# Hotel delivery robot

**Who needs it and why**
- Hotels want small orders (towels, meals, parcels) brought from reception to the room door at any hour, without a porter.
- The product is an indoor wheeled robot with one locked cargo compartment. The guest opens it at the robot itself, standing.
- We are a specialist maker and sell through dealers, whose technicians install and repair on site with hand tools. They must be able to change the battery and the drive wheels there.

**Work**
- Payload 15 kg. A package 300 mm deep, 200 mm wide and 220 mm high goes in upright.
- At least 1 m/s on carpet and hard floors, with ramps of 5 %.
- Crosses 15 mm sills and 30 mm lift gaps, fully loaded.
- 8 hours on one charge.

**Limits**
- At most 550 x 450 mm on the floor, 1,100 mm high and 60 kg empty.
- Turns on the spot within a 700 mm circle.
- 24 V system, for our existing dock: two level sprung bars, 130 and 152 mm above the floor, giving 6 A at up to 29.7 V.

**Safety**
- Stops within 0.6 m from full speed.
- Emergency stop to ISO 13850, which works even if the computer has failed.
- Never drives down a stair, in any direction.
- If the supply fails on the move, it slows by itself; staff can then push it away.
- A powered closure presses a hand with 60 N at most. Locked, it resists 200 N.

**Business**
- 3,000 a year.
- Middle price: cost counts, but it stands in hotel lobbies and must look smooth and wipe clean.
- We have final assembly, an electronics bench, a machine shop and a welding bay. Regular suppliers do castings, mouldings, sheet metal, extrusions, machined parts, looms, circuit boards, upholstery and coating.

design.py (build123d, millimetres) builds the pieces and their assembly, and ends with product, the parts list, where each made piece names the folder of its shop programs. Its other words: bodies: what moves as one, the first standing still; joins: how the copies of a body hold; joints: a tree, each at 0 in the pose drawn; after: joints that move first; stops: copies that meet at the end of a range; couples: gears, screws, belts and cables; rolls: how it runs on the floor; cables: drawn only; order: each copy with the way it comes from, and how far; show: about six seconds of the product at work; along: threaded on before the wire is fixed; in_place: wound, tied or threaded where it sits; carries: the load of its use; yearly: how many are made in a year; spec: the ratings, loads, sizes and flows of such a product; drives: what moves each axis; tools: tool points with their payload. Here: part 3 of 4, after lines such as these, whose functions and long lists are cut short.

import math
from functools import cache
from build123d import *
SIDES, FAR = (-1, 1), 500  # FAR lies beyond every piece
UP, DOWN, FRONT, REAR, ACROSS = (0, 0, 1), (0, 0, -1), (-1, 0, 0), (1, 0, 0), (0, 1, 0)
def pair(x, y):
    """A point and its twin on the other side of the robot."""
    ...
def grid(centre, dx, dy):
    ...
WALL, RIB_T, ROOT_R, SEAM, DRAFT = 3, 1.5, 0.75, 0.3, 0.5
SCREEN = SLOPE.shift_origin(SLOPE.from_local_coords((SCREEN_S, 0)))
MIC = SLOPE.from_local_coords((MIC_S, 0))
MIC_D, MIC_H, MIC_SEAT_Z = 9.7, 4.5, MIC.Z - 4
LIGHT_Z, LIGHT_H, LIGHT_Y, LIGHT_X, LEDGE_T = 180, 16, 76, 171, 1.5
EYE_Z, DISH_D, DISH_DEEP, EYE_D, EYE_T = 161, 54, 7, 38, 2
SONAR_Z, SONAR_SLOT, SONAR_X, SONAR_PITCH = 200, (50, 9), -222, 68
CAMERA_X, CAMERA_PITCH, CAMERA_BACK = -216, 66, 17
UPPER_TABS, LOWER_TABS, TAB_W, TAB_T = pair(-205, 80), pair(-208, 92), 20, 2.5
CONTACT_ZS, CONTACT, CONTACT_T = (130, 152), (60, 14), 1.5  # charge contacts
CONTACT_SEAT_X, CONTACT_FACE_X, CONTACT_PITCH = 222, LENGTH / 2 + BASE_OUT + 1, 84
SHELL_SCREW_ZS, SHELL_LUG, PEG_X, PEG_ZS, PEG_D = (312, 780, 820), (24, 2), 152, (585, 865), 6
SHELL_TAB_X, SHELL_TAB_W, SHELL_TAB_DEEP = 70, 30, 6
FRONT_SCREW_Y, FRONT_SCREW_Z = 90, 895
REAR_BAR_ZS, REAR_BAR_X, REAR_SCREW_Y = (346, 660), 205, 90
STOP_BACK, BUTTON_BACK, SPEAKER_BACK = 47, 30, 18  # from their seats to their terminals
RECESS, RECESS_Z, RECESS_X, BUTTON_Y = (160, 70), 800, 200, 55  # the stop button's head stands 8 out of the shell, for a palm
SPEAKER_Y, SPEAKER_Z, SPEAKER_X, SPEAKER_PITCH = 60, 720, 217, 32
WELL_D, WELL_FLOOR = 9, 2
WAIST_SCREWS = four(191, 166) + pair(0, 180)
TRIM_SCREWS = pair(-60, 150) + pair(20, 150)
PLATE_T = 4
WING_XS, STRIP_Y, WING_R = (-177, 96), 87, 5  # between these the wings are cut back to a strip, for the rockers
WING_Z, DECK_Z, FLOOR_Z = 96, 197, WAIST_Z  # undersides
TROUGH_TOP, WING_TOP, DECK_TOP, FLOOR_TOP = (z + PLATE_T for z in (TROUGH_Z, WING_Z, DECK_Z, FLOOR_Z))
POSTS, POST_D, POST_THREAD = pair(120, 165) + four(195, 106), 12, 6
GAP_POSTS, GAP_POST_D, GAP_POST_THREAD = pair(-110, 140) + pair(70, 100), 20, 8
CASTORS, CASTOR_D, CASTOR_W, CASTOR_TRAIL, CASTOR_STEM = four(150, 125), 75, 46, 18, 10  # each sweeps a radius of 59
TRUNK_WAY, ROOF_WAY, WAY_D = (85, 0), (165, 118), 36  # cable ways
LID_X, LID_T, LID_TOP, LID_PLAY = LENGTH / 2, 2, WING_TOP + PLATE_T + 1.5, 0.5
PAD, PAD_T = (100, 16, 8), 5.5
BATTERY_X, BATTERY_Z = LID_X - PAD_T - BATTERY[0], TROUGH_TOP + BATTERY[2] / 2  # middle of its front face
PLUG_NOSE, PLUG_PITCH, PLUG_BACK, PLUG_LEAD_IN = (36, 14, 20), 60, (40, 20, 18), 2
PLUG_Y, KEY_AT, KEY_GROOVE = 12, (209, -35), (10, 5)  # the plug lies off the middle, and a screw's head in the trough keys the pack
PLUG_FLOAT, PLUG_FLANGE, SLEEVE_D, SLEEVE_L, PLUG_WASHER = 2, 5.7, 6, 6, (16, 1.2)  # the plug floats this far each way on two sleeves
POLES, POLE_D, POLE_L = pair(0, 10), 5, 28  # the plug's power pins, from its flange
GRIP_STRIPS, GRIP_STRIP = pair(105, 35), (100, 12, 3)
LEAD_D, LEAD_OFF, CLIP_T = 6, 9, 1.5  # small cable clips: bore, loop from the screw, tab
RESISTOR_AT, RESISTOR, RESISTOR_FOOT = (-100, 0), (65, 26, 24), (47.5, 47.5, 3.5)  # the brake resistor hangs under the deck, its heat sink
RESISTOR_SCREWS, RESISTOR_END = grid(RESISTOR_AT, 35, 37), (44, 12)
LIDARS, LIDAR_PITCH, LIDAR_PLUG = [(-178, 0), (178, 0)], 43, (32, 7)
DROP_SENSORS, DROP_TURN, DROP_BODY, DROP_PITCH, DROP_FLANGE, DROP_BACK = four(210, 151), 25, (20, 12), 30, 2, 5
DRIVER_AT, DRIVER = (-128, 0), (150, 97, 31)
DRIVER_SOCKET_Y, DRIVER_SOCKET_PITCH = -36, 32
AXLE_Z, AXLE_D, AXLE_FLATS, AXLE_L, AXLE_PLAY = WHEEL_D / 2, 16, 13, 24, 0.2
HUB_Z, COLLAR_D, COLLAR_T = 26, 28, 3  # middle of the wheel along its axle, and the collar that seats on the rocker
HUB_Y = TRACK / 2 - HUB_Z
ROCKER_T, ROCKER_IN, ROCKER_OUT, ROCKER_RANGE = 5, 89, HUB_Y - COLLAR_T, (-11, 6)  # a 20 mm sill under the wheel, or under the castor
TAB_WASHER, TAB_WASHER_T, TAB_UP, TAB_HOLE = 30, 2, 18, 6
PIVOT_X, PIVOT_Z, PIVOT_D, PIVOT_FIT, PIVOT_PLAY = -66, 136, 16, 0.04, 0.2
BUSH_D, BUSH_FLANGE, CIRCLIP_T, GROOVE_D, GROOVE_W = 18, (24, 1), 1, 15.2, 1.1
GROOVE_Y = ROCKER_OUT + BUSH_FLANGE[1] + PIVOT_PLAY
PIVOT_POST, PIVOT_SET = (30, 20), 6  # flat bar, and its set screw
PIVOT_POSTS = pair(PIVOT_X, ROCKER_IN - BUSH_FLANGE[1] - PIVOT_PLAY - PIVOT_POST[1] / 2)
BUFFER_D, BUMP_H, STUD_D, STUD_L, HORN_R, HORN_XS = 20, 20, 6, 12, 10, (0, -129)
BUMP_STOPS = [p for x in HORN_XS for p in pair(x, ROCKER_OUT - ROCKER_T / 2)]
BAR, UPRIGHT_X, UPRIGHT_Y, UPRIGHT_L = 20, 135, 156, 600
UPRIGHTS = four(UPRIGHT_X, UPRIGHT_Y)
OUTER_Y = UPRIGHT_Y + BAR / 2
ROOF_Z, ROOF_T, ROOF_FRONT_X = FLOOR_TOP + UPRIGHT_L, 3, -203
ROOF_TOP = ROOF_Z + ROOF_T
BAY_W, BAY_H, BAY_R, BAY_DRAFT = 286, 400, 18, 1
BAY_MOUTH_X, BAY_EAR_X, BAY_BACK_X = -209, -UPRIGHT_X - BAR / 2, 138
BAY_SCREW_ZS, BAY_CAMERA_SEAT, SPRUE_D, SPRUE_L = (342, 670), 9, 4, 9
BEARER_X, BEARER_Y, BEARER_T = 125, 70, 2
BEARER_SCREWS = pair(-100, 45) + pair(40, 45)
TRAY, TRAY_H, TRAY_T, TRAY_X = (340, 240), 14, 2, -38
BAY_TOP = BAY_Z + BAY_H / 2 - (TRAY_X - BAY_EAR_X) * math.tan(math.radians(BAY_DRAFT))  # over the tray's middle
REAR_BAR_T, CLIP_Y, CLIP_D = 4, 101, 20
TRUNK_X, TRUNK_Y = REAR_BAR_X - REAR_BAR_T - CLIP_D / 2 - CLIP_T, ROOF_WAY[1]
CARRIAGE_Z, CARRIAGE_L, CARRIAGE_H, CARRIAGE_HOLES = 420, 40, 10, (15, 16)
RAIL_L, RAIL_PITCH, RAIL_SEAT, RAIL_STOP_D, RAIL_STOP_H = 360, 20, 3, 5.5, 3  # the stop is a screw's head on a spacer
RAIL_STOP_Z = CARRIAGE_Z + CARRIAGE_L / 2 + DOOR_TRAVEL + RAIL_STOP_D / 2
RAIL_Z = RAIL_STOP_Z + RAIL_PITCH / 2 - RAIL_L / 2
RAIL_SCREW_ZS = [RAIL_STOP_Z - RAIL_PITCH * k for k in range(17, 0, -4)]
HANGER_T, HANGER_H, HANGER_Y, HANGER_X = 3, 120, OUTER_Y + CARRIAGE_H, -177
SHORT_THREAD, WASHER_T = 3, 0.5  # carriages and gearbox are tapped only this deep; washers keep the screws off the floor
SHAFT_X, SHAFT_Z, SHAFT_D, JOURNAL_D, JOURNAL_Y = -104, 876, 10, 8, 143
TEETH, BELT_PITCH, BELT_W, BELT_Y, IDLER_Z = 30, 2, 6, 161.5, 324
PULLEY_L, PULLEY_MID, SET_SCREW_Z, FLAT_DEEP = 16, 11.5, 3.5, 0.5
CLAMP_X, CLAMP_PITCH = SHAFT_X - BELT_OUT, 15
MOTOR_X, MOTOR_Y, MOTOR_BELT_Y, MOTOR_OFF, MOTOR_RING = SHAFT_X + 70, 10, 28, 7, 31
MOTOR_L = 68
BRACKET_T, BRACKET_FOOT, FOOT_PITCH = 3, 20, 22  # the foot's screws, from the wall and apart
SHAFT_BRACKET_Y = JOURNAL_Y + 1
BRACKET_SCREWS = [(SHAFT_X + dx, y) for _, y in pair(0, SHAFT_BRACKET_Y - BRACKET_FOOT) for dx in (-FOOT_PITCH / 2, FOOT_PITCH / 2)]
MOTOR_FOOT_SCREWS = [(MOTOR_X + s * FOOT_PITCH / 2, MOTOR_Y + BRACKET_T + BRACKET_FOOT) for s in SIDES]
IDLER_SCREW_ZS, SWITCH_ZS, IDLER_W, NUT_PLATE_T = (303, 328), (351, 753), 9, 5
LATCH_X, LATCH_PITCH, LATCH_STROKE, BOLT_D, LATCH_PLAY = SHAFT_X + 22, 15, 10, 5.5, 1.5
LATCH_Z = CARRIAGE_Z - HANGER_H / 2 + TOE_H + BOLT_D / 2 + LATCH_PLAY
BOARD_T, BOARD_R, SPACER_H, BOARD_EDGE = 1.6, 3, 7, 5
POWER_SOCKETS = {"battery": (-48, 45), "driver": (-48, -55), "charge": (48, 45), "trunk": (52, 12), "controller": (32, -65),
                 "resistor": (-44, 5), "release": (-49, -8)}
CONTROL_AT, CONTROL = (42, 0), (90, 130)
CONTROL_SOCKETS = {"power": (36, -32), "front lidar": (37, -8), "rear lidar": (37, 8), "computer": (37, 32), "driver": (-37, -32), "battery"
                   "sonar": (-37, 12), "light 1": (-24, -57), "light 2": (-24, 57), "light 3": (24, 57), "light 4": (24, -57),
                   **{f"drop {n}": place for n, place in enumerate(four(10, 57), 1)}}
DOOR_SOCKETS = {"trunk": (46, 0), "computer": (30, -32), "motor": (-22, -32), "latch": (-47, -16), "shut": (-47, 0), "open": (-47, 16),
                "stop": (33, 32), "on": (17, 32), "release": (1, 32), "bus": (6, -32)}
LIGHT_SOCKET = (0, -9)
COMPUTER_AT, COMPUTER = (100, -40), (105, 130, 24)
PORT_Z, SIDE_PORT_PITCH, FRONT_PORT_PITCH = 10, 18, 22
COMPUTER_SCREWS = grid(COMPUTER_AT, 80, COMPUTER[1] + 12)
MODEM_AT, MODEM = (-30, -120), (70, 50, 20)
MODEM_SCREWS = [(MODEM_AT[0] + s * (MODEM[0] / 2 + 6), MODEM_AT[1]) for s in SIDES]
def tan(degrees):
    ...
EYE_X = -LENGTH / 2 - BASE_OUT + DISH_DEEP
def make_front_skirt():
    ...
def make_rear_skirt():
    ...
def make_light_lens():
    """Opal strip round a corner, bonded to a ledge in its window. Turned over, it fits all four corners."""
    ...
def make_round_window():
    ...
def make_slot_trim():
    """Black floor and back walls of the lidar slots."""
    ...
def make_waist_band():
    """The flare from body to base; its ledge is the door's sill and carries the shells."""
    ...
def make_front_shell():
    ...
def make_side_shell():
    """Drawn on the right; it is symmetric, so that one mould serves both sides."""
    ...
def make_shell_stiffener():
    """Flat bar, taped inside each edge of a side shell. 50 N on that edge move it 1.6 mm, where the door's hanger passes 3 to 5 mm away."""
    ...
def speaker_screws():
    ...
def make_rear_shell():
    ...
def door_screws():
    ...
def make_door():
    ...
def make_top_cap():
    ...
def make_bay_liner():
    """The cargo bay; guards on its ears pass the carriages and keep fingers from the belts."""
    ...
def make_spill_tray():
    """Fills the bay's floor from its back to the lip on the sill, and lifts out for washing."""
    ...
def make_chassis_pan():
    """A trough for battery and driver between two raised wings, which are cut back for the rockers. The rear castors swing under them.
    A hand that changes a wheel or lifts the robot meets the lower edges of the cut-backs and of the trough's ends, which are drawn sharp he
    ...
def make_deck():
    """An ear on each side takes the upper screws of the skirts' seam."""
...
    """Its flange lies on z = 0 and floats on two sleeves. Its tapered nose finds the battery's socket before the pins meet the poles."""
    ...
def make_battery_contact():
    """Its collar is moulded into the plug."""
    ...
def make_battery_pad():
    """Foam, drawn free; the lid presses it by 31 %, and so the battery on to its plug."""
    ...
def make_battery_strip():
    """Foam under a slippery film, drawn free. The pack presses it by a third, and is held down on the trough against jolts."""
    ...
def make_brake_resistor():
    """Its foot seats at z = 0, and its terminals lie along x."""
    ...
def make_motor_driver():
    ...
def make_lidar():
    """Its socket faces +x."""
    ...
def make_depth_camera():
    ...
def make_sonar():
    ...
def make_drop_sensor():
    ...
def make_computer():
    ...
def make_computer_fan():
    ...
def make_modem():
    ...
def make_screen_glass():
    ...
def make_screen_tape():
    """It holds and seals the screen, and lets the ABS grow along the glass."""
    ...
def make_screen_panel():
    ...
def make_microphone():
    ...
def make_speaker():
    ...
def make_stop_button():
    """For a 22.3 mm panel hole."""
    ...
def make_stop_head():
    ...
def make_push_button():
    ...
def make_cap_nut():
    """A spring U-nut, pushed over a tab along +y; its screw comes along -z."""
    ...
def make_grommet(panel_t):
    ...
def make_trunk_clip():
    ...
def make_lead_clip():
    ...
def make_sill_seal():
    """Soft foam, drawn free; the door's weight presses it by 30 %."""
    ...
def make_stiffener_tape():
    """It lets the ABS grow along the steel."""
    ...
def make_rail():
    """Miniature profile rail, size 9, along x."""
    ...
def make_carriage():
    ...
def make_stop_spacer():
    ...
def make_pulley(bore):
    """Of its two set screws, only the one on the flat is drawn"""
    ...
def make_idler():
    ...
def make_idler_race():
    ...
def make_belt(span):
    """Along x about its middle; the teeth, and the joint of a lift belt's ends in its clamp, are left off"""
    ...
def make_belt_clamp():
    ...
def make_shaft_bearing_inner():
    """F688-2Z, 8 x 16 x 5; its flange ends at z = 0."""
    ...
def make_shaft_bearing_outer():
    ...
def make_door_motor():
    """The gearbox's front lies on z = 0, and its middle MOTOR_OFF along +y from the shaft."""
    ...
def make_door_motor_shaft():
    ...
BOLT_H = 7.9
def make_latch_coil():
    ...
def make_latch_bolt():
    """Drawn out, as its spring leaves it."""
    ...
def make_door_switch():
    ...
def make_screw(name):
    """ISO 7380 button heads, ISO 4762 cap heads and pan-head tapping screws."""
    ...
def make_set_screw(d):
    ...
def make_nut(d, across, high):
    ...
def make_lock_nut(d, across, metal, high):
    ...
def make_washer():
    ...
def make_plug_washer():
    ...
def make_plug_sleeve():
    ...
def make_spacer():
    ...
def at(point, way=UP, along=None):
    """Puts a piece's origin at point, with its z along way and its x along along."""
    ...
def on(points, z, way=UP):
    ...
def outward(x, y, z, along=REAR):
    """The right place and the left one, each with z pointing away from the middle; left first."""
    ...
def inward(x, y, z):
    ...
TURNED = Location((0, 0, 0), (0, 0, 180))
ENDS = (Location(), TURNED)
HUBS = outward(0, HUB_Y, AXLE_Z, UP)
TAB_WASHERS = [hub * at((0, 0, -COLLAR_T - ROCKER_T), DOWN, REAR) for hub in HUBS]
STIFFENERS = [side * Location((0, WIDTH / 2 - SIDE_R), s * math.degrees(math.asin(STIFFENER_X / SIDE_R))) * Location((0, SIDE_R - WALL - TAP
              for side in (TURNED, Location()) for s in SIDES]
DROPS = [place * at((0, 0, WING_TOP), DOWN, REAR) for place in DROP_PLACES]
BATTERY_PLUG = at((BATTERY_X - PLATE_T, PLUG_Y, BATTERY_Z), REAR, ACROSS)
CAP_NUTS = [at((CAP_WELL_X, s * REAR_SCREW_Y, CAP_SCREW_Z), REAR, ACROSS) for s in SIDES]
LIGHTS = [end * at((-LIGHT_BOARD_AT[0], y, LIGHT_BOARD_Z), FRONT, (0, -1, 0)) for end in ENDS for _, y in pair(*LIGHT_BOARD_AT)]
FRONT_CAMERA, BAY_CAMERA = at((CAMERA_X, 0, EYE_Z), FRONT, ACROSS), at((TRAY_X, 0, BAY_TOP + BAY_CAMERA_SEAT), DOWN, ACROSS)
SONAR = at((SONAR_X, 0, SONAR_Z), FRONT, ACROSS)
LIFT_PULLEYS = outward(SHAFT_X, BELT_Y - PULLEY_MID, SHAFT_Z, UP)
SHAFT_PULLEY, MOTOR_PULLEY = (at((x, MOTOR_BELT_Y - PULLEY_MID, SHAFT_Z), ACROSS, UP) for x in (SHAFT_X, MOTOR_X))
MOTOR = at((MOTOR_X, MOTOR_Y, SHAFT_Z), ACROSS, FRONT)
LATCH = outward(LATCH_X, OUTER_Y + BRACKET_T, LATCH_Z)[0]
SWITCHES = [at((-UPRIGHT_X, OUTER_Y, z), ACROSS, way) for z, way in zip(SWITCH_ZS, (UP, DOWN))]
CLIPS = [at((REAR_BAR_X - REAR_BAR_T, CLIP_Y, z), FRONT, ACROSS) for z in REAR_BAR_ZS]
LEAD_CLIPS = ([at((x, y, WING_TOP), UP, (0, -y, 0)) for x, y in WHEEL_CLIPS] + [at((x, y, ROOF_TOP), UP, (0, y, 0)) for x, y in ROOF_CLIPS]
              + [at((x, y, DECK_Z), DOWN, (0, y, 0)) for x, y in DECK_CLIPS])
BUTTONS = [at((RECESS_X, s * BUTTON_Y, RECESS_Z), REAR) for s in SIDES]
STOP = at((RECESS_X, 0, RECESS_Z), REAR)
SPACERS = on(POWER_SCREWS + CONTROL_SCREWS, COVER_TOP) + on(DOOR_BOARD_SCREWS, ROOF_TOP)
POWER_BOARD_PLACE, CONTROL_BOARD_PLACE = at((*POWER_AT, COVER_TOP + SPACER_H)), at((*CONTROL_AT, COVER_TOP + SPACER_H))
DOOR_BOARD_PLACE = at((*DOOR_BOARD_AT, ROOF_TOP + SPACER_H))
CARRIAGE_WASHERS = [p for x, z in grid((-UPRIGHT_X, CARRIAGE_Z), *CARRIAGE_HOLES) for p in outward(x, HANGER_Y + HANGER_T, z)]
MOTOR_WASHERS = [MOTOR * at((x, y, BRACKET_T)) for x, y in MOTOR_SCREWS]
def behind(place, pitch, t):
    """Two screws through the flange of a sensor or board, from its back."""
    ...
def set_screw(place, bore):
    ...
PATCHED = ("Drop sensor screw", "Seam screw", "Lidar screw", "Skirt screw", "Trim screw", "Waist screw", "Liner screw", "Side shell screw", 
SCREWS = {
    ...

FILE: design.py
    "Contact screw": ("TAPPING 2.9x9.5", [at((CONTACT_SEAT_X - CONTACT_T, s * CONTACT_PITCH / 2, z), FRONT) for z in CONTACT_ZS for s in SIDES]),
    "Skirt screw": ("ISO7380 M4x8", [end * p for places in (on(UPPER_TABS, DECK_TOP + TAB_T), on(LOWER_TABS, WING_Z - TAB_T, DOWN)) for end in ENDS for p in places]),
    "Trim screw": ("ISO7380 M4x6", on(TRIM_SCREWS, DECK_TOP + WELL_FLOOR)),
    "Upright screw": ("ISO7380 M6x16", on(UPRIGHTS, FLOOR_Z, DOWN) + on(UPRIGHTS, ROOF_TOP)),
    "Bearer screw": ("ISO7380 M4x6", on(BEARER_SCREWS, FLOOR_TOP + BEARER_T)),
    "Waist screw": ("ISO7380 M4x6", on(WAIST_SCREWS, FLOOR_TOP + WELL_FLOOR)),
    "Rear bar screw": ("ISO7380 M4x10", [at((UPRIGHT_X + BAR / 2 + REAR_BAR_T, s * UPRIGHT_Y, z), REAR) for z in REAR_BAR_ZS for s in SIDES]),
    "Clip screw": ("ISO7380 M4x6", [clip * at((0, 0, CLIP_T)) for clip in CLIPS]),
    "Lead clip screw": ("ISO7380 M3x5", [clip * at((0, 0, CLIP_T)) for clip in LEAD_CLIPS]),
    "Rail screw": ("ISO4762 M3x10", [p for z in RAIL_SCREW_ZS for p in outward(-UPRIGHT_X, OUTER_Y + RAIL_SEAT, z)]),
    "Rail stop screw": ("ISO4762 M3x12", outward(-UPRIGHT_X, OUTER_Y + RAIL_SEAT + RAIL_STOP_H, RAIL_STOP_Z)),
    "Switch screw": ("ISO7380 M3x10", [switch * at((0, 0, 3)) for switch in SWITCHES]),
    "Liner screw": ("ISO7380 M4x10", [at((BAY_EAR_X - WALL, s * UPRIGHT_Y, z), FRONT) for z in BAY_SCREW_ZS for s in SIDES]),
    "Door screw": ("TAPPING 4.2x13", [at((x + HANGER_T, y, z), REAR) for x, y, z in door_screws()]),
    "Carriage screw": ("ISO7380 M3x6", [washer * at((0, 0, WASHER_T)) for washer in CARRIAGE_WASHERS]),
    "Clamp screw": ("ISO7380 M3x8", [at((CLAMP_X + 4, s * BELT_Y + k * CLAMP_PITCH / 2, CARRIAGE_Z), REAR) for s in SIDES for k in SIDES]),
    "Idler screw": ("ISO7380 M5x20", outward(SHAFT_X, OUTER_Y + BRACKET_T, IDLER_Z)),
    "Latch screw": ("ISO7380 M3x6", behind(LATCH, LATCH_PITCH, BRACKET_T)),
    "Idler plate screw": ("ISO7380 M3x10", [p for z in IDLER_SCREW_ZS for p in outward(-UPRIGHT_X, OUTER_Y + BRACKET_T, z)]),
    "Bracket screw": ("ISO7380 M3x6", on(BRACKET_SCREWS + MOTOR_FOOT_SCREWS, ROOF_TOP + BRACKET_T)),
    "Motor screw": ("ISO7380 M3x6", [washer * at((0, 0, WASHER_T)) for washer in MOTOR_WASHERS]),
    "Computer screw": ("ISO7380 M3x5", on(COMPUTER_SCREWS, ROOF_TOP + 2)),
    "Modem screw": ("ISO7380 M3x5", on(MODEM_SCREWS, ROOF_TOP + 2)),
    "Side shell screw": ("ISO7380 M4x10", [at((math.copysign(abs(x) + BAR / 2 + SHELL_LUG[1], x), y, z), (x, 0, 0)) for x, y in UPRIGHTS for z in SHELL_SCREW_ZS]),
    "Front shell screw": ("TAPPING 4.2x13", [at((ROOF_FRONT_X + ROOF_T, s * FRONT_SCREW_Y, FRONT_SCREW_Z), REAR) for s in SIDES]),
    "Cap screw": ("ISO7380 M4x12", [nut * at((0, 0, WELL_FLOOR)) for nut in CAP_NUTS]),
    "Speaker screw": ("TAPPING 2.9x9.5", [at((SPEAKER_X - 2, y, z), FRONT) for y, z in speaker_screws()]),
    "Rear shell screw": ("ISO7380 M4x6", [at((REAR_BAR_X + WELL_FLOOR, s * REAR_SCREW_Y, z), REAR) for z in REAR_BAR_ZS for s in SIDES]),
}


def placed(places, piece):
    return [place * piece for place in places]


def screws(job):
    return placed(SCREWS[job][1], make_screw(SCREWS[job][0]))


if __name__ == "__main__":
    upside_down = Location((0, 0, 2 * LIGHT_Z), (180, 0, 0))
    castors, rails = on(CASTORS, WING_Z), outward(-UPRIGHT_X, OUTER_Y, RAIL_Z, UP)
    hub_bearings = [hub * at((0, 0, z)) for hub in HUBS for z in (4, 33)]
    shaft_bearings, idlers = outward(SHAFT_X, JOURNAL_Y, SHAFT_Z), outward(SHAFT_X, BELT_Y, IDLER_Z)
    assembly = Compound(children=[
        Location() * make_chassis_pan(),  # Chassis pan-1
        *placed(castors, make_castor_stem()),  # Castor stem
        *placed(castors, make_castor_hood()),  # Castor hood
        *placed(castors, make_castor_wheels()),  # Castor wheels
        *placed(on(CASTORS[:2], WING_Z + ROCKER_T) + on(CASTORS[2:], WING_TOP), make_nut(CASTOR_STEM, 16, 8.4)),  # Castor nut
        *placed(on(PIVOT_POSTS, WING_TOP), make_pivot_post()),  # Pivot post
        at((PIVOT_X, 0, PIVOT_Z), ACROSS) * make_pivot_shaft(),  # Pivot shaft-1
        *placed([at((x - (PIVOT_D - PIVOT_FIT) / 2 - PIVOT_SET, y, PIVOT_Z), FRONT) for x, y in PIVOT_POSTS], make_set_screw(PIVOT_SET)),  # Pivot set screw
        Location() * make_left_rocker(),  # Left rocker-1
        Location() * make_right_rocker(),  # Right rocker-1
        *placed(inward(PIVOT_X, ROCKER_IN, PIVOT_Z) + outward(PIVOT_X, ROCKER_OUT, PIVOT_Z), make_pivot_bush()),  # Pivot bush
        *placed(outward(PIVOT_X, GROOVE_Y + (GROOVE_W - CIRCLIP_T) / 2, PIVOT_Z), make_circlip()),  # Circlip
        *placed(on(BUMP_STOPS, DECK_Z, DOWN), make_bump_stop()),  # Bump stop
        *placed(on(BUMP_STOPS, DECK_TOP), make_lock_nut(STUD_D, 10, 5.2, 7)),  # Lock nut
        *placed(TAB_WASHERS, make_tab_washer()),  # Tab washer
        *placed([washer * Location((0, 0, TAB_WASHER_T)) for washer in TAB_WASHERS], make_nut(AXLE_D, 24, 8)),  # Axle nut
        *placed(HUBS, make_hub_axle()),  # Hub axle
        *placed(HUBS, make_hub_stator()),  # Hub stator
        *placed(HUBS, make_hub_winding()),  # Hub winding
        *placed(HUBS, make_hub_encoder()),  # Hub encoder
        *placed(HUBS, make_hub_encoder_ring()),  # Hub encoder ring
        *placed(HUBS, make_hub_magnets()),  # Hub magnets
        *placed(HUBS, make_hub_shell()),  # Hub shell
        *placed(HUBS, make_hub_cover()),  # Hub cover
        *placed(HUBS, make_hub_tyre()),  # Hub tyre
        *placed(hub_bearings, make_hub_bearing_inner()),  # Hub bearing inner
        *placed(hub_bearings, make_hub_bearing_outer()),  # Hub bearing outer
        at((BATTERY_X, 0, BATTERY_Z)) * make_battery(),  # Battery-1
        at((LID_X, 0, BATTERY_Z - PAD[1]), FRONT, ACROSS) * make_battery_pad(),  # Battery pad-1
        at((LID_X, 0, 0)) * make_battery_lid(),  # Battery lid-1
        Location() * make_battery_cover(),  # Battery cover-1
        BATTERY_PLUG * make_battery_plug(),  # Battery plug-1
        *placed([BATTERY_PLUG * Location((y, 0)) for _, y in POLES], make_battery_contact()),  # Battery contact
        *placed(behind(BATTERY_PLUG, PLUG_PITCH, 0), make_plug_sleeve()),  # Plug sleeve
        *placed(behind(BATTERY_PLUG, PLUG_PITCH, SLEEVE_L), make_plug_washer()),  # Plug washer
        *placed(on(GRIP_STRIPS, WING_TOP, DOWN), make_battery_strip()),  # Battery strip

        at((*RESISTOR_AT, DECK_Z), DOWN, REAR) * make_brake_resistor(),  # Brake resistor-1
        at((*DRIVER_AT, TROUGH_TOP)) * make_motor_driver(),  # Motor driver-1
        POWER_BOARD_PLACE * make_power_board(),  # Power board-1
        *placed(DROPS, make_drop_sensor()),  # Drop sensor
        *placed(SPACERS, make_spacer()),  # Spacer
        *placed(on(POSTS, WING_TOP), make_post()),  # Post
        Location() * make_deck(),  # Deck-1
        *placed(on([TRUNK_WAY], DECK_Z) + on([TRUNK_WAY], FLOOR_Z), make_grommet(PLATE_T)),  # Grommet
        *placed([TURNED, Location()], make_skirt_stay()),  # Skirt stay
        *placed([end * at((*LIDARS[0], DECK_TOP)) for end in ENDS], make_lidar()),  # Lidar
        CONTROL_BOARD_PLACE * make_control_board(),  # Control board-1
        *placed(on(GAP_POSTS, DECK_TOP), make_gap_post()),  # Gap post
        Location() * make_front_skirt(),  # Front skirt-1
        TURNED * make_rear_skirt(),  # Rear skirt-1
        *placed([end * side for end in ENDS for side in (upside_down, Location())], make_light_lens()),  # Light lens
        *placed(LIGHTS, make_light_board()),  # Light board
        at((EYE_X + EYE_T, 0, EYE_Z), FRONT) * make_round_window(),  # Round window-1
        *placed([FRONT_CAMERA, BAY_CAMERA], make_depth_camera()),  # Depth camera
        SONAR * make_sonar(),  # Sonar-1
        *placed([TURNED * at((0, 0, z)) for z in CONTACT_ZS], make_charge_contact()),  # Charge contact
        Location() * make_slot_trim(),  # Slot trim-1
        Location() * make_bay_floor(),  # Bay floor-1
        *placed([at((-UPRIGHT_X, s * UPRIGHT_Y, FLOOR_TOP), UP, (s, 0, 0)) for s in SIDES], make_front_upright()),  # Front upright
        *placed([at((UPRIGHT_X, s * UPRIGHT_Y, FLOOR_TOP), UP, (s, 0, 0)) for s in SIDES], make_rear_upright()),  # Rear upright
        *placed([at((0, 0, z)) for z in REAR_BAR_ZS], make_rear_bar()),  # Rear bar
        *placed(CLIPS, make_trunk_clip()),  # Trunk clip
        *placed(LEAD_CLIPS, make_lead_clip()),  # Lead clip
        Location() * make_bay_bearer(),  # Bay bearer-1
        Location() * make_waist_band(),  # Waist band-1
        Location() * make_sill_seal(),  # Sill seal-1
        Location() * make_bay_liner(),  # Bay liner-1
        Location((TRAY_X, 0, bay_underside(TRAY_X) + WALL), (0, -BAY_DRAFT, 0)) * make_spill_tray(),  # Spill tray-1
        *placed(rails, make_rail()),  # Rail
        *placed(outward(-UPRIGHT_X, OUTER_Y, CARRIAGE_Z, UP), make_carriage()),  # Carriage
        *placed(outward(-UPRIGHT_X, OUTER_Y + RAIL_SEAT, RAIL_STOP_Z), make_stop_spacer()),  # Stop spacer
        *placed(CARRIAGE_WASHERS + MOTOR_WASHERS, make_washer()),  # Washer
        *placed(SWITCHES, make_door_switch()),  # Door switch
        Location() * make_door(),  # Door-1
        *placed([Location((0, 0, CARRIAGE_Z), (turn, 0, 0)) for turn in (180, 0)], make_door_hanger()),  # Door hanger
        *placed([at((CLAMP_X, s * BELT_Y, CARRIAGE_Z), REAR, ACROSS) for s in SIDES], make_belt_clamp()),  # Belt clamp
        *placed(on(pair(0, OUTER_Y + BRACKET_T / 2), 0), make_idler_plate()),  # Idler plate
        *placed(idlers, make_idler()),  # Idler
        *placed(idlers, make_idler_race()),  # Idler race
        *placed(inward(SHAFT_X, BELT_Y - IDLER_W / 2, IDLER_Z), make_nut_plate()),  # Nut plate
        LATCH * make_latch_coil(),  # Latch coil-1
        LATCH * make_latch_bolt(),  # Latch bolt-1
        Location() * make_roof(),  # Roof-1
        at((*ROOF_WAY, ROOF_Z)) * make_grommet(ROOF_T),  # Roof grommet-1
        *placed([at((SHAFT_X, s * SHAFT_BRACKET_Y, ROOF_TOP), UP, (-s, 0, 0)) for s in SIDES], make_shaft_bracket()),  # Shaft bracket
        *placed(shaft_bearings, make_shaft_bearing_inner()),  # Shaft bearing inner
        *placed(shaft_bearings, make_shaft_bearing_outer()),  # Shaft bearing outer
        at((SHAFT_X, 0, SHAFT_Z), ACROSS, UP) * make_cross_shaft(),  # Cross shaft-1
        *placed(LIFT_PULLEYS, make_pulley(JOURNAL_D)),  # Lift pulley
        SHAFT_PULLEY * make_pulley(SHAFT_D),  # Shaft pulley-1
        MOTOR_PULLEY * make_pulley(6),  # Motor pulley-1
        *placed([set_screw(p, d) for p, d in zip([*LIFT_PULLEYS, SHAFT_PULLEY, MOTOR_PULLEY], (JOURNAL_D, JOURNAL_D, SHAFT_D, 6))], make_set_screw(4)),  # Set screw
        *placed(outward(SHAFT_X, BELT_Y, (SHAFT_Z + IDLER_Z) / 2, UP), make_belt(SHAFT_Z - IDLER_Z)),  # Lift belt
        at(((SHAFT_X + MOTOR_X) / 2, MOTOR_BELT_Y, SHAFT_Z), ACROSS, REAR) * make_belt(MOTOR_X - SHAFT_X),  # Motor belt-1
        at((MOTOR_X, MOTOR_Y + BRACKET_T, ROOF_TOP)) * make_motor_bracket(),  # Motor bracket-1
        MOTOR * make_door_motor(),  # Door motor-1
        at((MOTOR_X, MOTOR_Y, SHAFT_Z), ACROSS, UP) * make_door_motor_shaft(),  # Door motor shaft-1
        DOOR_BOARD_PLACE * make_door_board(),  # Door board-1
        at((*COMPUTER_AT, ROOF_TOP)) * make_computer(),  # Computer-1
        at((*COMPUTER_AT, ROOF_TOP + COMPUTER[2])) * make_computer_fan(),  # Computer fan-1
        at((*MODEM_AT, ROOF_TOP)) * make_modem(),  # Modem-1
        *placed([TURNED, Location()], make_side_shell()),  # Side shell
        *placed(STIFFENERS, make_stiffener_tape()),  # Stiffener tape
        *placed(STIFFENERS, make_shell_stiffener()),  # Shell stiffener
        Location() * make_front_shell(),  # Front shell-1
        TURNED * make_rear_shell(),  # Rear shell-1
        *placed([at((SPEAKER_X, s * SPEAKER_Y, SPEAKER_Z), REAR) for s in SIDES], make_speaker()),  # Speaker
        STOP * make_stop_button(),  # Stop button-1
        STOP * make_stop_head(),  # Stop head-1
        STOP * at((0, 0, -WALL), DOWN) * make_nut(22, 27, 6),  # Stop nut-1
        BUTTONS[0] * make_push_button(),  # Power button-1
        BUTTONS[1] * make_push_button(),  # Release button-1
        *placed([button * at((0, 0, -WALL), DOWN) for button in BUTTONS], make_nut(19, 22, 3)),  # Button nut
        Location() * make_top_cap(),  # Top cap-1
        *placed(CAP_NUTS, make_cap_nut()),  # Cap nut
        SCREEN.location * make_screen_tape(),  # Screen tape-1
        SCREEN.location * make_screen_glass(),  # Screen glass-1
        SCREEN.location * make_screen_panel(),  # Screen panel-1
        at((MIC.X, 0, MIC_SEAT_Z)) * make_microphone(),  # Microphone-1
        *screws("Key screw"),  # Key screw
        *screws("Resistor screw"),  # Resistor screw
        *screws("Cover screw"),  # Cover screw
        *screws("Plug screw"),  # Plug screw
        *screws("Stay screw"),  # Stay screw
        *screws("Seam screw"),  # Seam screw
        *screws("Lid screw"),  # Lid screw
        *screws("Driver screw"),  # Driver screw
        *screws("Drop sensor screw"),  # Drop sensor screw
        *screws("Board screw"),  # Board screw
        *screws("Post screw"),  # Post screw
        *screws("Gap post screw"),  # Gap post screw
        *screws("Lidar screw"),  # Lidar screw
        *screws("Light screw"),  # Light screw
        *screws("Sensor screw"),  # Sensor screw
        *screws("Contact screw"),  # Contact screw
        *screws("Skirt screw"),  # Skirt screw
        *screws("Trim screw"),  # Trim screw
        *screws("Upright screw"),  # Upright screw
        *screws("Bearer screw"),  # Bearer screw
        *screws("Waist screw"),  # Waist screw
        *screws("Rear bar screw"),  # Rear bar screw
        *screws("Clip screw"),  # Clip screw
        *screws("Lead clip screw"),  # Lead clip screw
        *screws("Rail screw"),  # Rail screw
        *screws("Rail stop screw"),  # Rail stop screw
        *screws("Switch screw"),  # Switch screw
        *screws("Liner screw"),  # Liner screw
        *screws("Door screw"),  # Door screw
        *screws("Carriage screw"),  # Carriage screw
        *screws("Clamp screw"),  # Clamp screw
        *screws("Idler screw"),  # Idler screw
        *screws("Latch screw"),  # Latch screw
        *screws("Idler plate screw"),  # Idler plate screw
        *screws("Bracket screw"),  # Bracket screw
        *screws("Motor screw"),  # Motor screw
        *screws("Computer screw"),  # Computer screw
        *screws("Modem screw"),  # Modem screw
        *screws("Side shell screw"),  # Side shell screw
        *screws("Front shell screw"),  # Front shell screw
        *screws("Cap screw"),  # Cap screw
        *screws("Speaker screw"),  # Speaker screw
        *screws("Rear shell screw"),  # Rear shell screw
    ])


# ---------------------------------------------------------------- product

def made(folder, material, finish, **more):
    return {"folder": folder, "material": material, "finish": finish, **more}


def bought(name, material, finish, grams, **more):
    return {"bought": name, "material": material, "finish": finish, "grams": grams, **more}


def thread(male, d, pitch, start, end):
    return {"male": male, "d": d, "pitch": pitch, "from": list(start), "to": list(end)}


def taps(d, pitch, points, z0, z1):
    return [thread(False, d, pitch, (x, y, z0), (x, y, z1)) for x, y in points]


def pulley_entry(bore):
    screw = thread(False, 4, 0.7, (bore / 2, 0, SET_SCREW_Z), (bore / 2 + 4, 0, SET_SCREW_Z))
    return bought(f"GT2 toothed pulley, 30 teeth, {bore} mm bore", "aluminium 6061", "aluminium", 8, threads=[screw])


def button_entry(action, amps):
    return bought(f"panel push switch 19 mm, {action}, flush, {amps} A", "stainless steel 304", "stainless steel", 25, threads=[thread(True, 19, 1, (0, 0, 0), (0, 0, -16))])


def screw_entry(job):
    return {"bought": SCREWS[job][0] + (" with nylon patch" if job in PATCHED else "")}


def copies(piece, *numbers):
    return [f"{piece}-{n}" for n in numbers]


def run(piece, first, last):
    return copies(piece, *range(first, last + 1))


def every(job):
    return run(job, 1, len(SCREWS[job][1]))


def put(names, way=UP, travel=40):
    return {"put": [names] if isinstance(names, str) else names, "from": list(way), "travel": travel}


def first(name):
    return {"put": [name]}


def one_side(piece, n, count):
    """Odd copies are on the left and even ones on the right."""
    return copies(piece, *range(n, count + 1, 2))


def both_sides(piece, count=2):
    return [put(one_side(piece, n, count), (0, s, 0)) for n, s in LEFT_RIGHT]


LEFT_RIGHT = ((1, -1), (2, 1))
NAME = {1: "left", 2: "right"}
ROCKER = {1: "Left rocker-1", 2: "Right rocker-1"}
WHITE, BLACK, POWDER = "#ecebe6 plastic", "black plastic", "black paint"
HUB = "hub servo motor 6.5 inch, 24 V 150 W brushless, 5 N m, with tyre, bearings, Hall sensors and 4096-count encoder"
CASTOR = "robot castor with ball race and twin 75 mm wheels, 46 wide, offset 18, hood open below the axle, M10 x 15 stem, 50 kg"
RAIL = "miniature linear guide MGN9H, 360 long"
IDLER = "GT2 idler pulley with ball bearing, 30 teeth, 5 mm bore"
SHAFT_BEARING = "flanged ball bearing F688-2Z 8 x 16 x 5"
DOOR_MOTOR = "37 mm spur gear motor 24 V 8 W, 100 rpm, 0.35 N m, 1.2 N m at 1 A stalled, with Hall encoder"
SOLENOID = "solenoid bolt 24 V 5 W, 10 mm stroke, spring return"
TOUCH = "touch screen 10.1 inch 1280 x 800, 12 V 4 W"
PC = "embedded computer, six cores 1.8 GHz, 12 V 12 W, with audio amplifier, heat sink and 60 mm fan"
BLIND_PLUG = "blind-mate battery plug with floating flange, 2 poles of 40 A and 3 signal pins"
E_STOP = "one-piece emergency stop switch 22 mm, twist release, 2 NC"


def castor(n):
    return [f"Castor {part}-{n}" for part in ("stem", "hood", "wheels")]


def hub_fixed(n):
    return [f"Hub {part}-{n}" for part in ("axle", "stator", "winding", "encoder")] + run("Hub bearing inner", 2 * n - 1, 2 * n)


def hub_turning(n):
    return [f"Hub {part}-{n}" for part in ("shell", "cover", "magnets", "encoder ring", "tyre")] + run("Hub bearing outer", 2 * n - 1, 2 * n)


def rocker_steps(n, s):
    out, back = (0, s, 0), (0, -s, 0)
    return [
        {"group": f"{NAME[n]} rocker", "steps": [
            first(ROCKER[n]), put(f"Pivot bush-{n}", back, 15), put(f"Pivot bush-{n + 2}", out, 15), put(castor(n), DOWN), put(f"Castor nut-{n}", UP, 80)]},
        put(f"@{NAME[n]} rocker", out, 80), put(f"Circlip-{n}", out, 15)]


def wheel_steps(n, s):
    """From below, past the deck and the stay: so a wheel is changed too."""
    return [put(hub_fixed(n) + hub_turning(n), DOWN, 170), put(f"Tab washer-{n}", (0, -s, 0), 20), put(f"Axle nut-{n}", (0, -s, 0), 20)]


def side_shell_steps(n, s):
    back = (0, -s, 0)
    return [
        {"group": f"{NAME[n]} shell", "steps": [
            first(f"Side shell-{n}"), put(run("Stiffener tape", 2 * n - 1, 2 * n), back, 60), put(run("Shell stiffener", 2 * n - 1, 2 * n), back, 60)]},
        {"put": [f"@{NAME[n]} shell"], "path": [[0, 0, SHELL_TAB_DEEP + 1], [0, 60 * s, 0]]}]


def light_steps(numbers, way):
    return [put(copies("Light lens", *numbers), [-k for k in way], 80), put(copies("Light board", *numbers), way), put(run("Light screw", 2 * numbers[0] - 1, 2 * numbers[1]), way)]


def board_steps(name, number):
    return [put(run("Spacer", 4 * number - 3, 4 * number)), put(f"{name}-1"), put(run("Board screw", 4 * number - 3, 4 * number))]


def idler_steps(n, s):
    out, back = (0, s, 0), (0, -s, 0)
    latch = [put(["Latch coil-1", "Latch bolt-1"], out), put(every("Latch screw"), back)] if n == 1 else []
    return [
        {"group": f"{NAME[n]} idler", "steps": [
            first(f"Idler plate-{n}"), *latch, put([f"Idler-{n}", f"Idler race-{n}"], back), put(f"Nut plate-{n}", back), put(f"Idler screw-{n}", out)]},
        put(f"@{NAME[n]} idler", out, 50)]


def bearing_steps(n, s):
    out = (0, s, 0)
    return [
        {"group": f"{NAME[n]} bearing", "steps": [first(f"Shaft bracket-{n}"), put([f"Shaft bearing inner-{n}", f"Shaft bearing outer-{n}"], (0, -s, 0), 15)]},
        put(f"@{NAME[n]} bearing", out, 70), put(f"Lift pulley-{n}", out), put(f"Set screw-{n}")]


# Cables

BEND, SERVICE_L = 3.5, 450  # a bend's radius in diameters; length of lead in a coil, which lets a cover stand 300 off


def runs(d, corners):
    """Points and headings along straight runs and the bends between them."""
    corners = [Vector(corner) for corner in corners]
    ways = [(b - a).normalized() for a, b in zip(corners, corners[1:])]
    through = [(corners[0], ways[0])]
    for corner, before, after in zip(corners[1:], ways, ways[1:]):
        cut = BEND * d * tan(before.get_angle(after) / 2)
        through += [(corner - before * cut, before), (corner + after * cut, after)]
    return through + [(corners[-1], ways[-1])]


def listed(d, finish, through, starts_on="frame"):
    """The first run and bend lie on starts_on."""
    return {"d": d, "finish": f"{finish} rubber",
            "through": [[starts_on if n < 3 else "frame", *([round(k, 2) for k in v] for v in point)] for n, point in enumerate(through)]}


def cable(d, finish, *corners, starts_on="frame"):
    return listed(d, finish, runs(d, corners), starts_on)


def coiled(d, before, after):
    """Two paths, and between their ends a spring coil that stretches when a cover is taken off. It hangs under them."""
    before, after = runs(d, before), runs(d, after)
    (start, way), (end, _), r, down = before[-1], after[0], max(BEND * d, 9), Vector(DOWN)
    quarters = 4 * math.ceil(SERVICE_L / (2 * math.pi * r))
    angles = [(k / quarters, k * math.pi / 2) for k in range(1, quarters)]
    coil = [(start + (end - start) * f + (way * math.sin(a) + down * (1 - math.cos(a))) * r, way * math.cos(a) + down * math.sin(a)) for f, a in angles]
    return before + coil + after


def twin(d, through):
    """A red and a black wire side by side."""
    return [listed(d, finish, [(point + Vector(1, 1, 1) * (0.45 * d * s), way) for point, way in through]) for finish, s in (("red", 1), ("black", -1))]


def drop(x, y, high, low):
    return [(x, y, high), (x, y, low)]


def plug(place, sockets):
    """The last run of a cable, from a height straight into one of a board's sockets."""
    def run_in(name, high, dx=0):
        socket = (place * Location((sockets[name][0] + dx, sockets[name][1], BOARD_T))).position
        return drop(socket.X, socket.Y, high, socket.Z)
    return run_in


to_power, to_control, to_door = plug(POWER_BOARD_PLACE, POWER_SOCKETS), plug(CONTROL_BOARD_PLACE, CONTROL_SOCKETS), plug(DOOR_BOARD_PLACE, DOOR_SOCKETS)


def to_driver(n, high):
    return drop(DRIVER_AT[0] + (n - 1.5) * DRIVER_SOCKET_PITCH, DRIVER_SOCKET_Y, high, TROUGH_TOP + DRIVER[2])


def from_battery(y, high):
    return drop(BATTERY_X - PLATE_T - PLUG_BACK[2] / 2, PLUG_Y + y, high, BATTERY_Z + PLUG_BACK[1] / 2)[::-1]


def to_side_port(n, high, dx=0):
    x, y = COMPUTER_AT[0] + (n - 2) * SIDE_PORT_PITCH + dx, COMPUTER_AT[1] + COMPUTER[1] / 2 + 2
    return [*drop(x, y + 18, high, ROOF_TOP + PORT_Z), (x, y, ROOF_TOP + PORT_Z)]


def to_front_port(n, high):
    x, y = COMPUTER_AT[0] - COMPUTER[0] / 2 - 2, COMPUTER_AT[1] + (n - 2) * FRONT_PORT_PITCH
    return [*drop(x - 18, y, high, ROOF_TOP + PORT_Z), (x, y, ROOF_TOP + PORT_Z)]


def via(way, angle, r, z0, z1):
    """An upright run through a cable way, at an angle and a radius from its middle."""
    return drop(way[0] + r * math.cos(math.radians(angle)), way[1] + r * math.sin(math.radians(angle)), z0, z1)


def riser(angle, r, low, aft, top=700):
    """Up through the floor, aft under the bay and up through the clips on the rear bars."""
    return [*via(TRUNK_WAY, angle, 1.7 * r, low, aft), *via((TRUNK_X, TRUNK_Y), angle, r, aft, top)]


def trunk(angle, r, low, roof_angle, roof_r, high, aft=280):
    """And on through the roof."""
    return [*riser(angle, r, low, aft), *via(ROOF_WAY, roof_angle, roof_r, 760, high)]


def clip_loop(n):
    return (LEAD_CLIPS[n] * Location((LEAD_OFF, 0, LEAD_D / 2 + CLIP_T))).position


def clip_near(*point):
    return min(map(clip_loop, range(len(LEAD_CLIPS))), key=lambda loop: (loop - point).length)


def wheel_lead(n, s):
    """Out of the axle, over an arch that gives with the rocker, and through a clip to the driver. It is unplugged there with the front skirt off."""
    _, y, z = clip_loop(n - 1)
    arch = [(0, s * (HUB_Y + 18), AXLE_Z), *drop(0, s * (STRIP_Y + 7), AXLE_Z, 155), *drop(-29, y, 155, z)]
    return [*arch, (-116, y, z), *to_driver(2 - n, z)]


def light_lead(n):
    """From a light board over a coil and through a clip under the deck."""
    socket = LIGHT_PLUGS[n - 1]
    loop, out, side = clip_near(*socket), math.copysign(1, socket.X), math.copysign(1, socket.Y)
    start = Vector(out * 182, loop.Y + side * 40, UNDER_RUN + 10)
    inner = [(out * 165, loop.Y, start.Z), (out * 165, loop.Y, loop.Z), loop - (out * 12, 0, 0), (loop.X - out * 30, side * 56, start.Z)]
    return coiled(1.6, [socket, (out * 198, socket.Y, socket.Z), (out * 198, start.Y, start.Z), start], [(start.X, loop.Y, start.Z), *inner, *to_control(f"light {n}", start.Z)])


def drop_lead(n, x, y):
    """Under the light board, behind the corner's post and over the pivot shaft."""
    out, side = math.copysign(1, x), math.copysign(1, y)
    return [*drop(x, y, WING_TOP + DROP_BACK, 130), (out * 183, side * 135, 130), (out * 183, side * 85, 138), (out * 130, side * 50, 154),
            (CONTROL_AT[0] + out * 25, side * 44, 154), *to_control(f"drop {n}", 154)]


def charge_lead(x, z, dx):
    """From a contact over a coil to the socket at the power board's rear edge, which a hand reaches while the skirt stands off."""
    y, high = -35, z + 32
    socket = to_power("charge", high, dx)
    return coiled(2.5, [(CONTACT_SEAT_X - CONTACT_T, y, z), (x, y, z), (x, y, high), (190, y, high)], [(190, y + 26, high), (165, y + 26, high), (165, socket[0][1], high), *socket])


def resistor_lead(s, dx):
    """From one end of the brake resistor, over the control board and under the trunk."""
    x, z, high = RESISTOR_AT[0] + s * RESISTOR_END[0], DECK_Z - RESISTOR_END[1], 161
    return [(x, 0, z), *drop(x + s * 12, 0, z, high), (-10 - 3 * dx, 25 + 2 * dx, high), (90, 25 + 2 * dx, high), *to_power("resistor", high, dx)]


def front_lead(d, finish, s, start, end):
    """From a sensor on the front skirt over a coil, and aft through a clip beside the resistor."""
    loop, z = clip_near(RESISTOR_AT[0], s * 50, DECK_Z), start[-1][2]
    after = [(-180, s * 30, z), (-160, s * 30, z), (-160, loop.Y, loop.Z), loop + (70, 0, 0), *end]
    return listed(d, finish, coiled(d, [*start, (-180, 0, z)], after))


def up_the_side(n, x, y, z, dy=0):
    """Up beside the liner, over the roof's edge and forward through a clip."""
    loop = clip_loop(n) + (0, dy, 0)
    return [(x, y, z), (x, y, loop.Z), loop + (22, 0, 0), loop - (22, 0, 0)]


def up_the_back(y, z, high):
    """Up between the roof's edge and the rear shell, to a socket that is plugged while the cap is off."""
    return drop(205, y, z, high)


UNDER_RUN, ROOF_RUN = 170, 895  # heights at which cables cross the base and the roof
SCREEN_PLUG = [SCREEN.from_local_coords((x, 0, -11)) for x in (60, 85)]
LIGHT_PLUGS = [(light * Location(LIGHT_SOCKET)).position for light in LIGHTS]

# Supply rails
#   24 V   battery, 7S lithium-ion, 21 to 29.4 V, 20 Ah, through its blind plug and the 30 A fuse of the power board: 518 Wh for a mean 47 W.
#          The dock gives 6 A up to 29.7 V through a 10 A fuse and two diodes, which leave 29.4 V. A resistor holds the bare contacts at 0 V,
#          and a divider tells the controller that they have met the dock. The pack's BMS ends the charge, and reports on CAN.
#   24 V   drives, 20 A peak, through two 30 A relays in series; each contact of the stop button cuts one coil. The second closes once
#          47 ohm have charged the driver, and the controller reads the voltage behind each, so that it finds a welded one.
#          At rest the first lays the 0.68 ohm 100 W resistor across the driver, which brakes the wheels through its diodes without any supply:
#          8 A and 44 W at 1 m/s. The loop runs through the release button's NC contact, so that the robot rolls free while that is held, even
#          with no battery. The controller times the driver's discharge at each stop, and so finds a loop that is open.
#   24 V   3 A, through a 5 A fuse, up the trunk, through the latching power button and down again: door board, door motor, latch,
#          door switches, the motor driver's logic, the relays' coils and both converters
#   12 V   3 A converter on the power board: computer, screen and lights
#    5 V   3 A converter on the power board: controller, lidars, sonar and drop sensors. Cameras and modem take 5 V from the computer's USB.
# Drivers and inputs
#   hub motors, Hall sensors, encoders   motor driver, 15 A a channel; one 6 mm cable each through the axle. When its stop line falls it
#                                        brakes at 1.5 m/s2 by pulsing a short on the windings, and keeps the short until the release button is pressed.
#   motor driver                         CAN, stop line and logic supply from the control board
#   battery's BMS and thermistor         CAN to the control board
#   lidars, sonar, drop sensors, lights  control board; USB in the trunk to the computer
#   door motor and encoder               DRV8871 bridge on the door board, limited to 0.34 A, behind the stop button's second contact. While that
#                                        is open, two diodes return to the 24 V rail what the motor generates when a hand moves the door.
#   latch                                transistor and diode on the door board, 0.2 A
#   door switches, release button (NO)   inputs of the door board; USB to the computer
#   brake resistor, release button (NC)  in series, on two sockets of the power board; 2 x 1.5 mm2 each
#   stop button, power button            door board, trunk, power board; the stop line goes on to the control board and the driver
#   cameras, screen, sound, modem, fan   computer
# No plug fits a socket of another voltage on its board. Each lead to a skirt or to the cap, and the brake's to the rear shell, has a spring coil.
# Each lead ends in a plug, which is left off, and a cable of several cores is drawn as one
CABLES = [
    cable(7, "red", *from_battery(8, 146), *to_power("battery", 146)),
    cable(3, "grey", *from_battery(-10, 135), *to_control("battery", 135)),
    cable(7, "red", *to_power("driver", UNDER_RUN)[::-1], *to_driver(3, UNDER_RUN)),
    *[cable(LEAD_D, "black", *wheel_lead(n, s), starts_on=f"{NAME[n]} rocker") for n, s in LEFT_RIGHT],
    *[listed(2.5, finish, charge_lead(*place)) for finish, place in (("red", (203, CONTACT_ZS[0], -2.5)), ("black", (210, CONTACT_ZS[1], 2.5)))],
    cable(5, "grey", *to_power("controller", 142)[::-1], *to_control("power", 142)),
    cable(3, "grey", *to_driver(2, 110)[::-1], (-85, -20, 110), (-40, -20, 120), (-25, -25, 140), *to_control("driver", 140)),
    *[wire for n in range(1, 5) for wire in twin(1.6, light_lead(n))],
    cable(3, "black", *resistor_lead(-1, 1.5)), cable(3, "red", *resistor_lead(1, -1.5)),
    cable(3, "black", (LIDARS[0][0] + LIDAR_PLUG[0], 0, DECK_TOP + LIDAR_PLUG[1]), (-100, 0, DECK_TOP + LIDAR_PLUG[1]), *via(TRUNK_WAY, 180, 12, DECK_TOP + 12, UNDER_RUN),
          *to_control("front lidar", 135)),
    cable(3, "black", (LIDARS[1][0] - LIDAR_PLUG[0], 0, DECK_TOP + LIDAR_PLUG[1]), (130, 0, DECK_TOP + LIDAR_PLUG[1]), *via(TRUNK_WAY, 70, 12, DECK_TOP + 12, UNDER_RUN),
          *to_control("rear lidar", 135)),
    front_lead(2.5, "black", 1, drop(SONAR_X + 4, 0, SONAR_Z - 5, 184), to_control("sonar", 182)),
    *[cable(2.5, "black", *drop_lead(n, x, y)) for n, (x, y) in enumerate(DROP_SENSORS, 1)],
    # The trunk: supply, power and stop loops, the controller's USB, the front camera's USB and the brake's loop
    cable(7, "black", *to_power("trunk", UNDER_RUN)[::-1], *trunk(10, 5, UNDER_RUN, 0, 0, ROOF_RUN, 265), *to_door("trunk", ROOF_RUN)),
    cable(4, "blue", *to_control("computer", 135)[::-1], *trunk(125, 6, UNDER_RUN, -95, 10, ROOF_RUN), *to_side_port(2, ROOF_RUN)),
    front_lead(4, "blue", -1, [(CAMERA_X + CAMERA_BACK, 0, EYE_Z)], [(40, -30, EYE_Z), *trunk(-125, 6, EYE_Z, -55, 10, ROOF_RUN), *to_side_port(3, ROOF_RUN)]),
    listed(5, "red", coiled(5, [*to_power("release", 135)[::-1], *riser(-60, 6, 180, 272, 745), (175, 70, 745)],
                            [(145, 80, 745), (120, 20, 745), (120, 20, RECESS_Z + 5), (140, BUTTON_Y, RECESS_Z + 5), (RECESS_X - BUTTON_BACK, BUTTON_Y, RECESS_Z + 5)])),
    cable(4, "blue", *drop(TRAY_X, 0, BAY_TOP + BAY_CAMERA_SEAT + CAMERA_BACK, 745), *via(ROOF_WAY, -140, 10, 745, ROOF_RUN + 10), *to_side_port(4, ROOF_RUN + 10)),
    # Rear shell
    cable(4, "yellow", (RECESS_X - STOP_BACK, 0, RECESS_Z), (135, 0, RECESS_Z), (135, 137, RECESS_Z), *up_the_back(137, RECESS_Z, ROOF_RUN - 10), *to_door("stop", ROOF_RUN - 10)),
    *[cable(d, "grey", (RECESS_X - BUTTON_BACK, s * BUTTON_Y, RECESS_Z), *drop(x, s * BUTTON_Y, RECESS_Z, z), (x, 138, z), *up_the_back(y, z, high), *to_door(name, high))
      for s, d, name, x, y, z, high in ((-1, 4, "on", 140, 146, 830, ROOF_RUN - 2), (1, 3, "release", 144, 154, 776, ROOF_RUN + 6))],
    *[wire for s in SIDES
      for wire in twin(1.4, runs(1.4, [(SPEAKER_X - SPEAKER_BACK, s * SPEAKER_Y, SPEAKER_Z), (186, s * SPEAKER_Y, SPEAKER_Z), *up_the_back(s * 103, SPEAKER_Z + 25, ROOF_RUN - 15),
                                       (185, s * 70, ROOF_RUN + 18 - s * 2), *to_side_port(1, ROOF_RUN + 18 - s * 2, 3 * s)]))],
    # Door drive
    cable(4, "black", (MOTOR_X, MOTOR_Y - MOTOR_L, SHAFT_Z + MOTOR_OFF), *[(x, y, SHAFT_Z + MOTOR_OFF) for x, y in ((MOTOR_X, -76), (-2, -76), (-2, 40))], *to_door("motor", SHAFT_Z + MOTOR_OFF)),
    cable(3, "black", (LATCH_X + 15, LATCH.position.Y - BOLT_H, LATCH_Z), *up_the_side(2, -10, LATCH.position.Y - BOLT_H, LATCH_Z),
          (-76, -140, ROOF_RUN + 2), (-76, 60, ROOF_RUN + 2), *to_door("latch", ROOF_RUN + 2)),
    *[cable(3, "black", (4 - UPRIGHT_X, OUTER_Y + 6, z), *up_the_side(3, x, OUTER_Y + 6, z, dy), (-78 - 3 * dy, 150 + 3 * dy, high), *to_door(name, high))
      for name, x, z, dy, high in (("shut", -6, SWITCH_ZS[0] + 11, -1.5, ROOF_RUN), ("open", -14, SWITCH_ZS[1] - 11, 1.5, ROOF_RUN - 10))],
    # Computer
    cable(4, "red", *to_door("computer", ROOF_RUN)[::-1], *to_side_port(0, ROOF_RUN)),
    cable(4, "blue", *to_door("bus", ROOF_RUN)[::-1], *to_front_port(4, ROOF_RUN)),
    listed(4, "black", coiled(4, [*SCREEN_PLUG, (-10, 0, 948), (5, 0, 948)], [(5, -32, 948), *to_front_port(3, 948)])),
    *twin(1.2, coiled(1.2, [*drop(MIC.X, 0, MIC_SEAT_Z - MIC_H, 928), (-150, -20, 928), (-60, -20, 928)], [(-60, -50, 928), (0, -50, 928), *to_front_port(2, 928)])),
    cable(4, "blue", (MODEM_AT[0] + MODEM[0] / 2, MODEM_AT[1] + 15, ROOF_TOP + PORT_Z), (22, MODEM_AT[1] + 15, ROOF_TOP + PORT_Z), *to_front_port(0, ROOF_RUN)[1:]),
]

product = {
    "name": "Hotel delivery robot",
    "yearly": 3000,
    "pieces": {
        "Top cap": made("top_cap", "ABS", WHITE),
        "Front shell": made("front_shell", "ABS", WHITE),
        "Side shell": made("side_shell", "ABS", WHITE),
        "Rear shell": made("rear_shell", "ABS", WHITE),
        "Door": made("door", "ABS", WHITE),
        "Waist band": made("waist_band", "ABS", WHITE),
        "Front skirt": made("front_skirt", "PC-ABS V0", WHITE),
        "Rear skirt": made("rear_skirt", "PC-ABS V0", WHITE),
        "Slot trim": made("slot_trim", "ABS", "#2a2a2c plastic"),

        "Light lens": made("light_lens", "PC", "#a9dcff plastic"),
        "Round window": made("round_window", "acrylic", "#1c1422 plastic"),
        "Bay liner": made("bay_liner", "ABS", "light grey plastic"),
        "Spill tray": made("spill_tray", "PP", "grey plastic"),
        "Chassis pan": made("chassis_pan", "mild steel S235", POWDER),
        "Deck": made("deck", "mild steel S235", POWDER),
        "Bay floor": made("bay_floor", "mild steel S235", POWDER),
        "Roof": made("roof", "steel DC01", "zinc steel"),
        "Post": made("post", "free-cutting steel 11SMnPb30", "zinc steel"),
        "Gap post": made("gap_post", "free-cutting steel 11SMnPb30", "zinc steel"),
        "Front upright": made("front_upright", "aluminium 6063-T6", "aluminium"),
        "Rear upright": made("rear_upright", "aluminium 6063-T6", "aluminium"),
        "Rear bar": made("rear_bar", "mild steel S235", "zinc steel"),
        "Bay bearer": made("bay_bearer", "steel DC01", "zinc steel"),
        "Battery cover": made("battery_cover", "mild steel S235", "zinc steel"),
        "Battery lid": made("battery_lid", "steel DC01", "#ecebe6 paint"),
        "Skirt stay": made("skirt_stay", "mild steel S235", POWDER),
        "Charge contact": made("charge_contact", "brass C260", "nickel"),
        "Left rocker": made("left_rocker", "mild steel S235", "zinc steel"),
        "Right rocker": made("right_rocker", "mild steel S235", "zinc steel"),
        "Pivot post": made("pivot_post", "mild steel S235", "zinc steel"),
        "Pivot shaft": made("pivot_shaft", "stainless steel 303", "stainless steel"),
        "Shell stiffener": made("shell_stiffener", "mild steel S235", "zinc steel"),
        "Door hanger": made("door_hanger", "steel DC01", "zinc steel"),
        "Idler plate": made("idler_plate", "steel DC01", "zinc steel"),
        "Nut plate": made("nut_plate", "mild steel S235", "zinc steel"),
        "Shaft bracket": made("shaft_bracket", "steel DC01", "zinc steel"),
        "Motor bracket": made("motor_bracket", "steel DC01", "zinc steel"),
        "Cross shaft": made("cross_shaft", "stainless steel 303", "stainless steel"),
        "Power board": made("power_board", "FR4", "green"),
        "Control board": made("control_board", "FR4", "green"),
        "Door board": made("door_board", "FR4", "green"),
        "Light board": made("light_board", "FR4", "white"),
        "Hub axle": bought(HUB, "steel", "steel", 130, threads=[thread(True, AXLE_D, 1.5, (0, 0, -AXLE_L), (0, 0, -COLLAR_T - 2))]),
        "Hub stator": bought(HUB, "electrical steel", "grey steel", 900),
        "Hub winding": bought(HUB, "copper", "copper", 450),
        "Hub encoder": bought(HUB, "FR4", "green plastic", 12),
        "Hub encoder ring": bought(HUB, "ferrite", BLACK, 6),
        "Hub magnets": bought(HUB, "steel", "nickel", 420),
        "Hub shell": bought(HUB, "aluminium", POWDER, 380),
        "Hub cover": bought(HUB, "aluminium", POWDER, 140),
        "Hub tyre": bought(HUB, "rubber", "black rubber", 400),
        "Hub bearing inner": bought(HUB, "bearing steel", "steel", 22),
        "Hub bearing outer": bought(HUB, "bearing steel", "steel", 47),
        "Castor stem": bought(CASTOR, "steel", "zinc steel", 70, threads=[thread(True, CASTOR_STEM, 1.5, (0, 0, 15), (0, 0, 0))]),
        "Castor hood": bought(CASTOR, "PA6", BLACK, 55),
        "Castor wheels": bought(CASTOR, "PA6", "dark grey plastic", 110),
        "Castor nut": {"bought": "ISO4032 M10"},
        "Axle nut": {"bought": "ISO4035 M16x1.5"},
        "Lock nut": {"bought": "ISO7040 M6"},
        "Washer": {"bought": "ISO7089 M3"},
        "Set screw": {"bought": "ISO4026 M4x4"},
        "Pivot set screw": {"bought": "ISO4026 M6x6"},
        "Pivot bush": bought("flanged plain bush 16 x 18 x 6, flange 24, plastic", "filled PA6 with solid lubricant", "dark grey plastic", 0.8),
        "Circlip": bought("shaft circlip DIN 471 16 x 1, groove 15.2 x 1.1", "spring steel", "blackened spring steel", 0.8),
        "Tab washer": bought("hub motor torque washer with tab, for a 16 mm axle with 13 mm flats", "steel", "zinc steel", 9),
        "Bump stop": bought("rubber bump stop 20 x 20 with M6 x 12 stud", "rubber", "black rubber", 15, threads=[thread(True, STUD_D, 1, (0, 0, 0), (0, 0, -STUD_L))]),
        "Battery": bought("keyed slide-in lithium-ion battery pack 24 V 20 Ah (7S, full at 29.4 V) with protection board (BMS on CAN) and thermistor", "lithium cells", "#1f6fd0 plastic", 2900),
        "Battery plug": bought(BLIND_PLUG, "PA6", BLACK, 30),
        "Battery contact": bought(BLIND_PLUG, "brass", "brass", 5.5),
        "Plug sleeve": bought("round spacer 4.3 x 6 x 6", "brass", "nickel", 0.7),
        "Plug washer": bought("large or penny washer M4, 16 x 1.2, zinc steel", "mild steel", "zinc steel", 1.8),
        "Battery strip": bought("self-adhesive foam strip 100 x 12 x 3, faced with PET film", "foam", "black foam", 1),
        "Brake resistor": bought("aluminium-housed resistor 0.68 ohm 100 W", "aluminium", "aluminium", 115),
        "Stiffener tape": bought("double-sided acrylic bonding tape 19 x 1.1", "acrylic", "grey plastic", 8),
        "Battery pad": bought("self-adhesive foam pad 100 x 16 x 8", "foam", "black foam", 2),
        "Motor driver": bought("two-channel hub motor servo driver 24 V, 15 A a channel, CAN, with a logic supply of its own, and a stop input that brakes on a set ramp", "aluminium", POWDER, 450),
        "Lidar": bought("2D lidar 12 m, 5 V 1.5 W, with M4 brass inserts", "PC", BLACK, 110, threads=taps(4, 0.7, grid((0, 0), LIDAR_PITCH, LIDAR_PITCH), 0, 6)),
        "Depth camera": bought("time-of-flight depth camera, USB 5 V 2 W", "ABS", BLACK, 40),
        "Sonar": bought("ultrasonic range sensor 5 V 0.1 W", "ABS", BLACK, 12),
        "Drop sensor": bought("infrared drop sensor 5 V 0.1 W, 4 degree beam, open collector", "ABS", BLACK, 5),
        "Computer": bought(PC, "aluminium", POWDER, 520),
        "Computer fan": bought(PC, "PBT", BLACK, 41),
        "Modem": bought("4G and Wi-Fi modem with two aerials, USB 5 V 2 W", "aluminium", "dark grey paint", 130),
        "Screen tape": bought("double-sided acrylic foam tape 6 x 0.6", "acrylic foam", "black foam", 2),
        "Screen glass": bought(TOUCH, "glass", "#101114 paint", 120),
        "Screen panel": bought(TOUCH, "glass", "#8fd0ff paint", 380),
        "Microphone": bought("microphone capsule 9.7 x 4.5", "aluminium", BLACK, 1),
        "Speaker": bought("loudspeaker 40 mm square, 4 ohm 3 W", "steel", POWDER, 35),
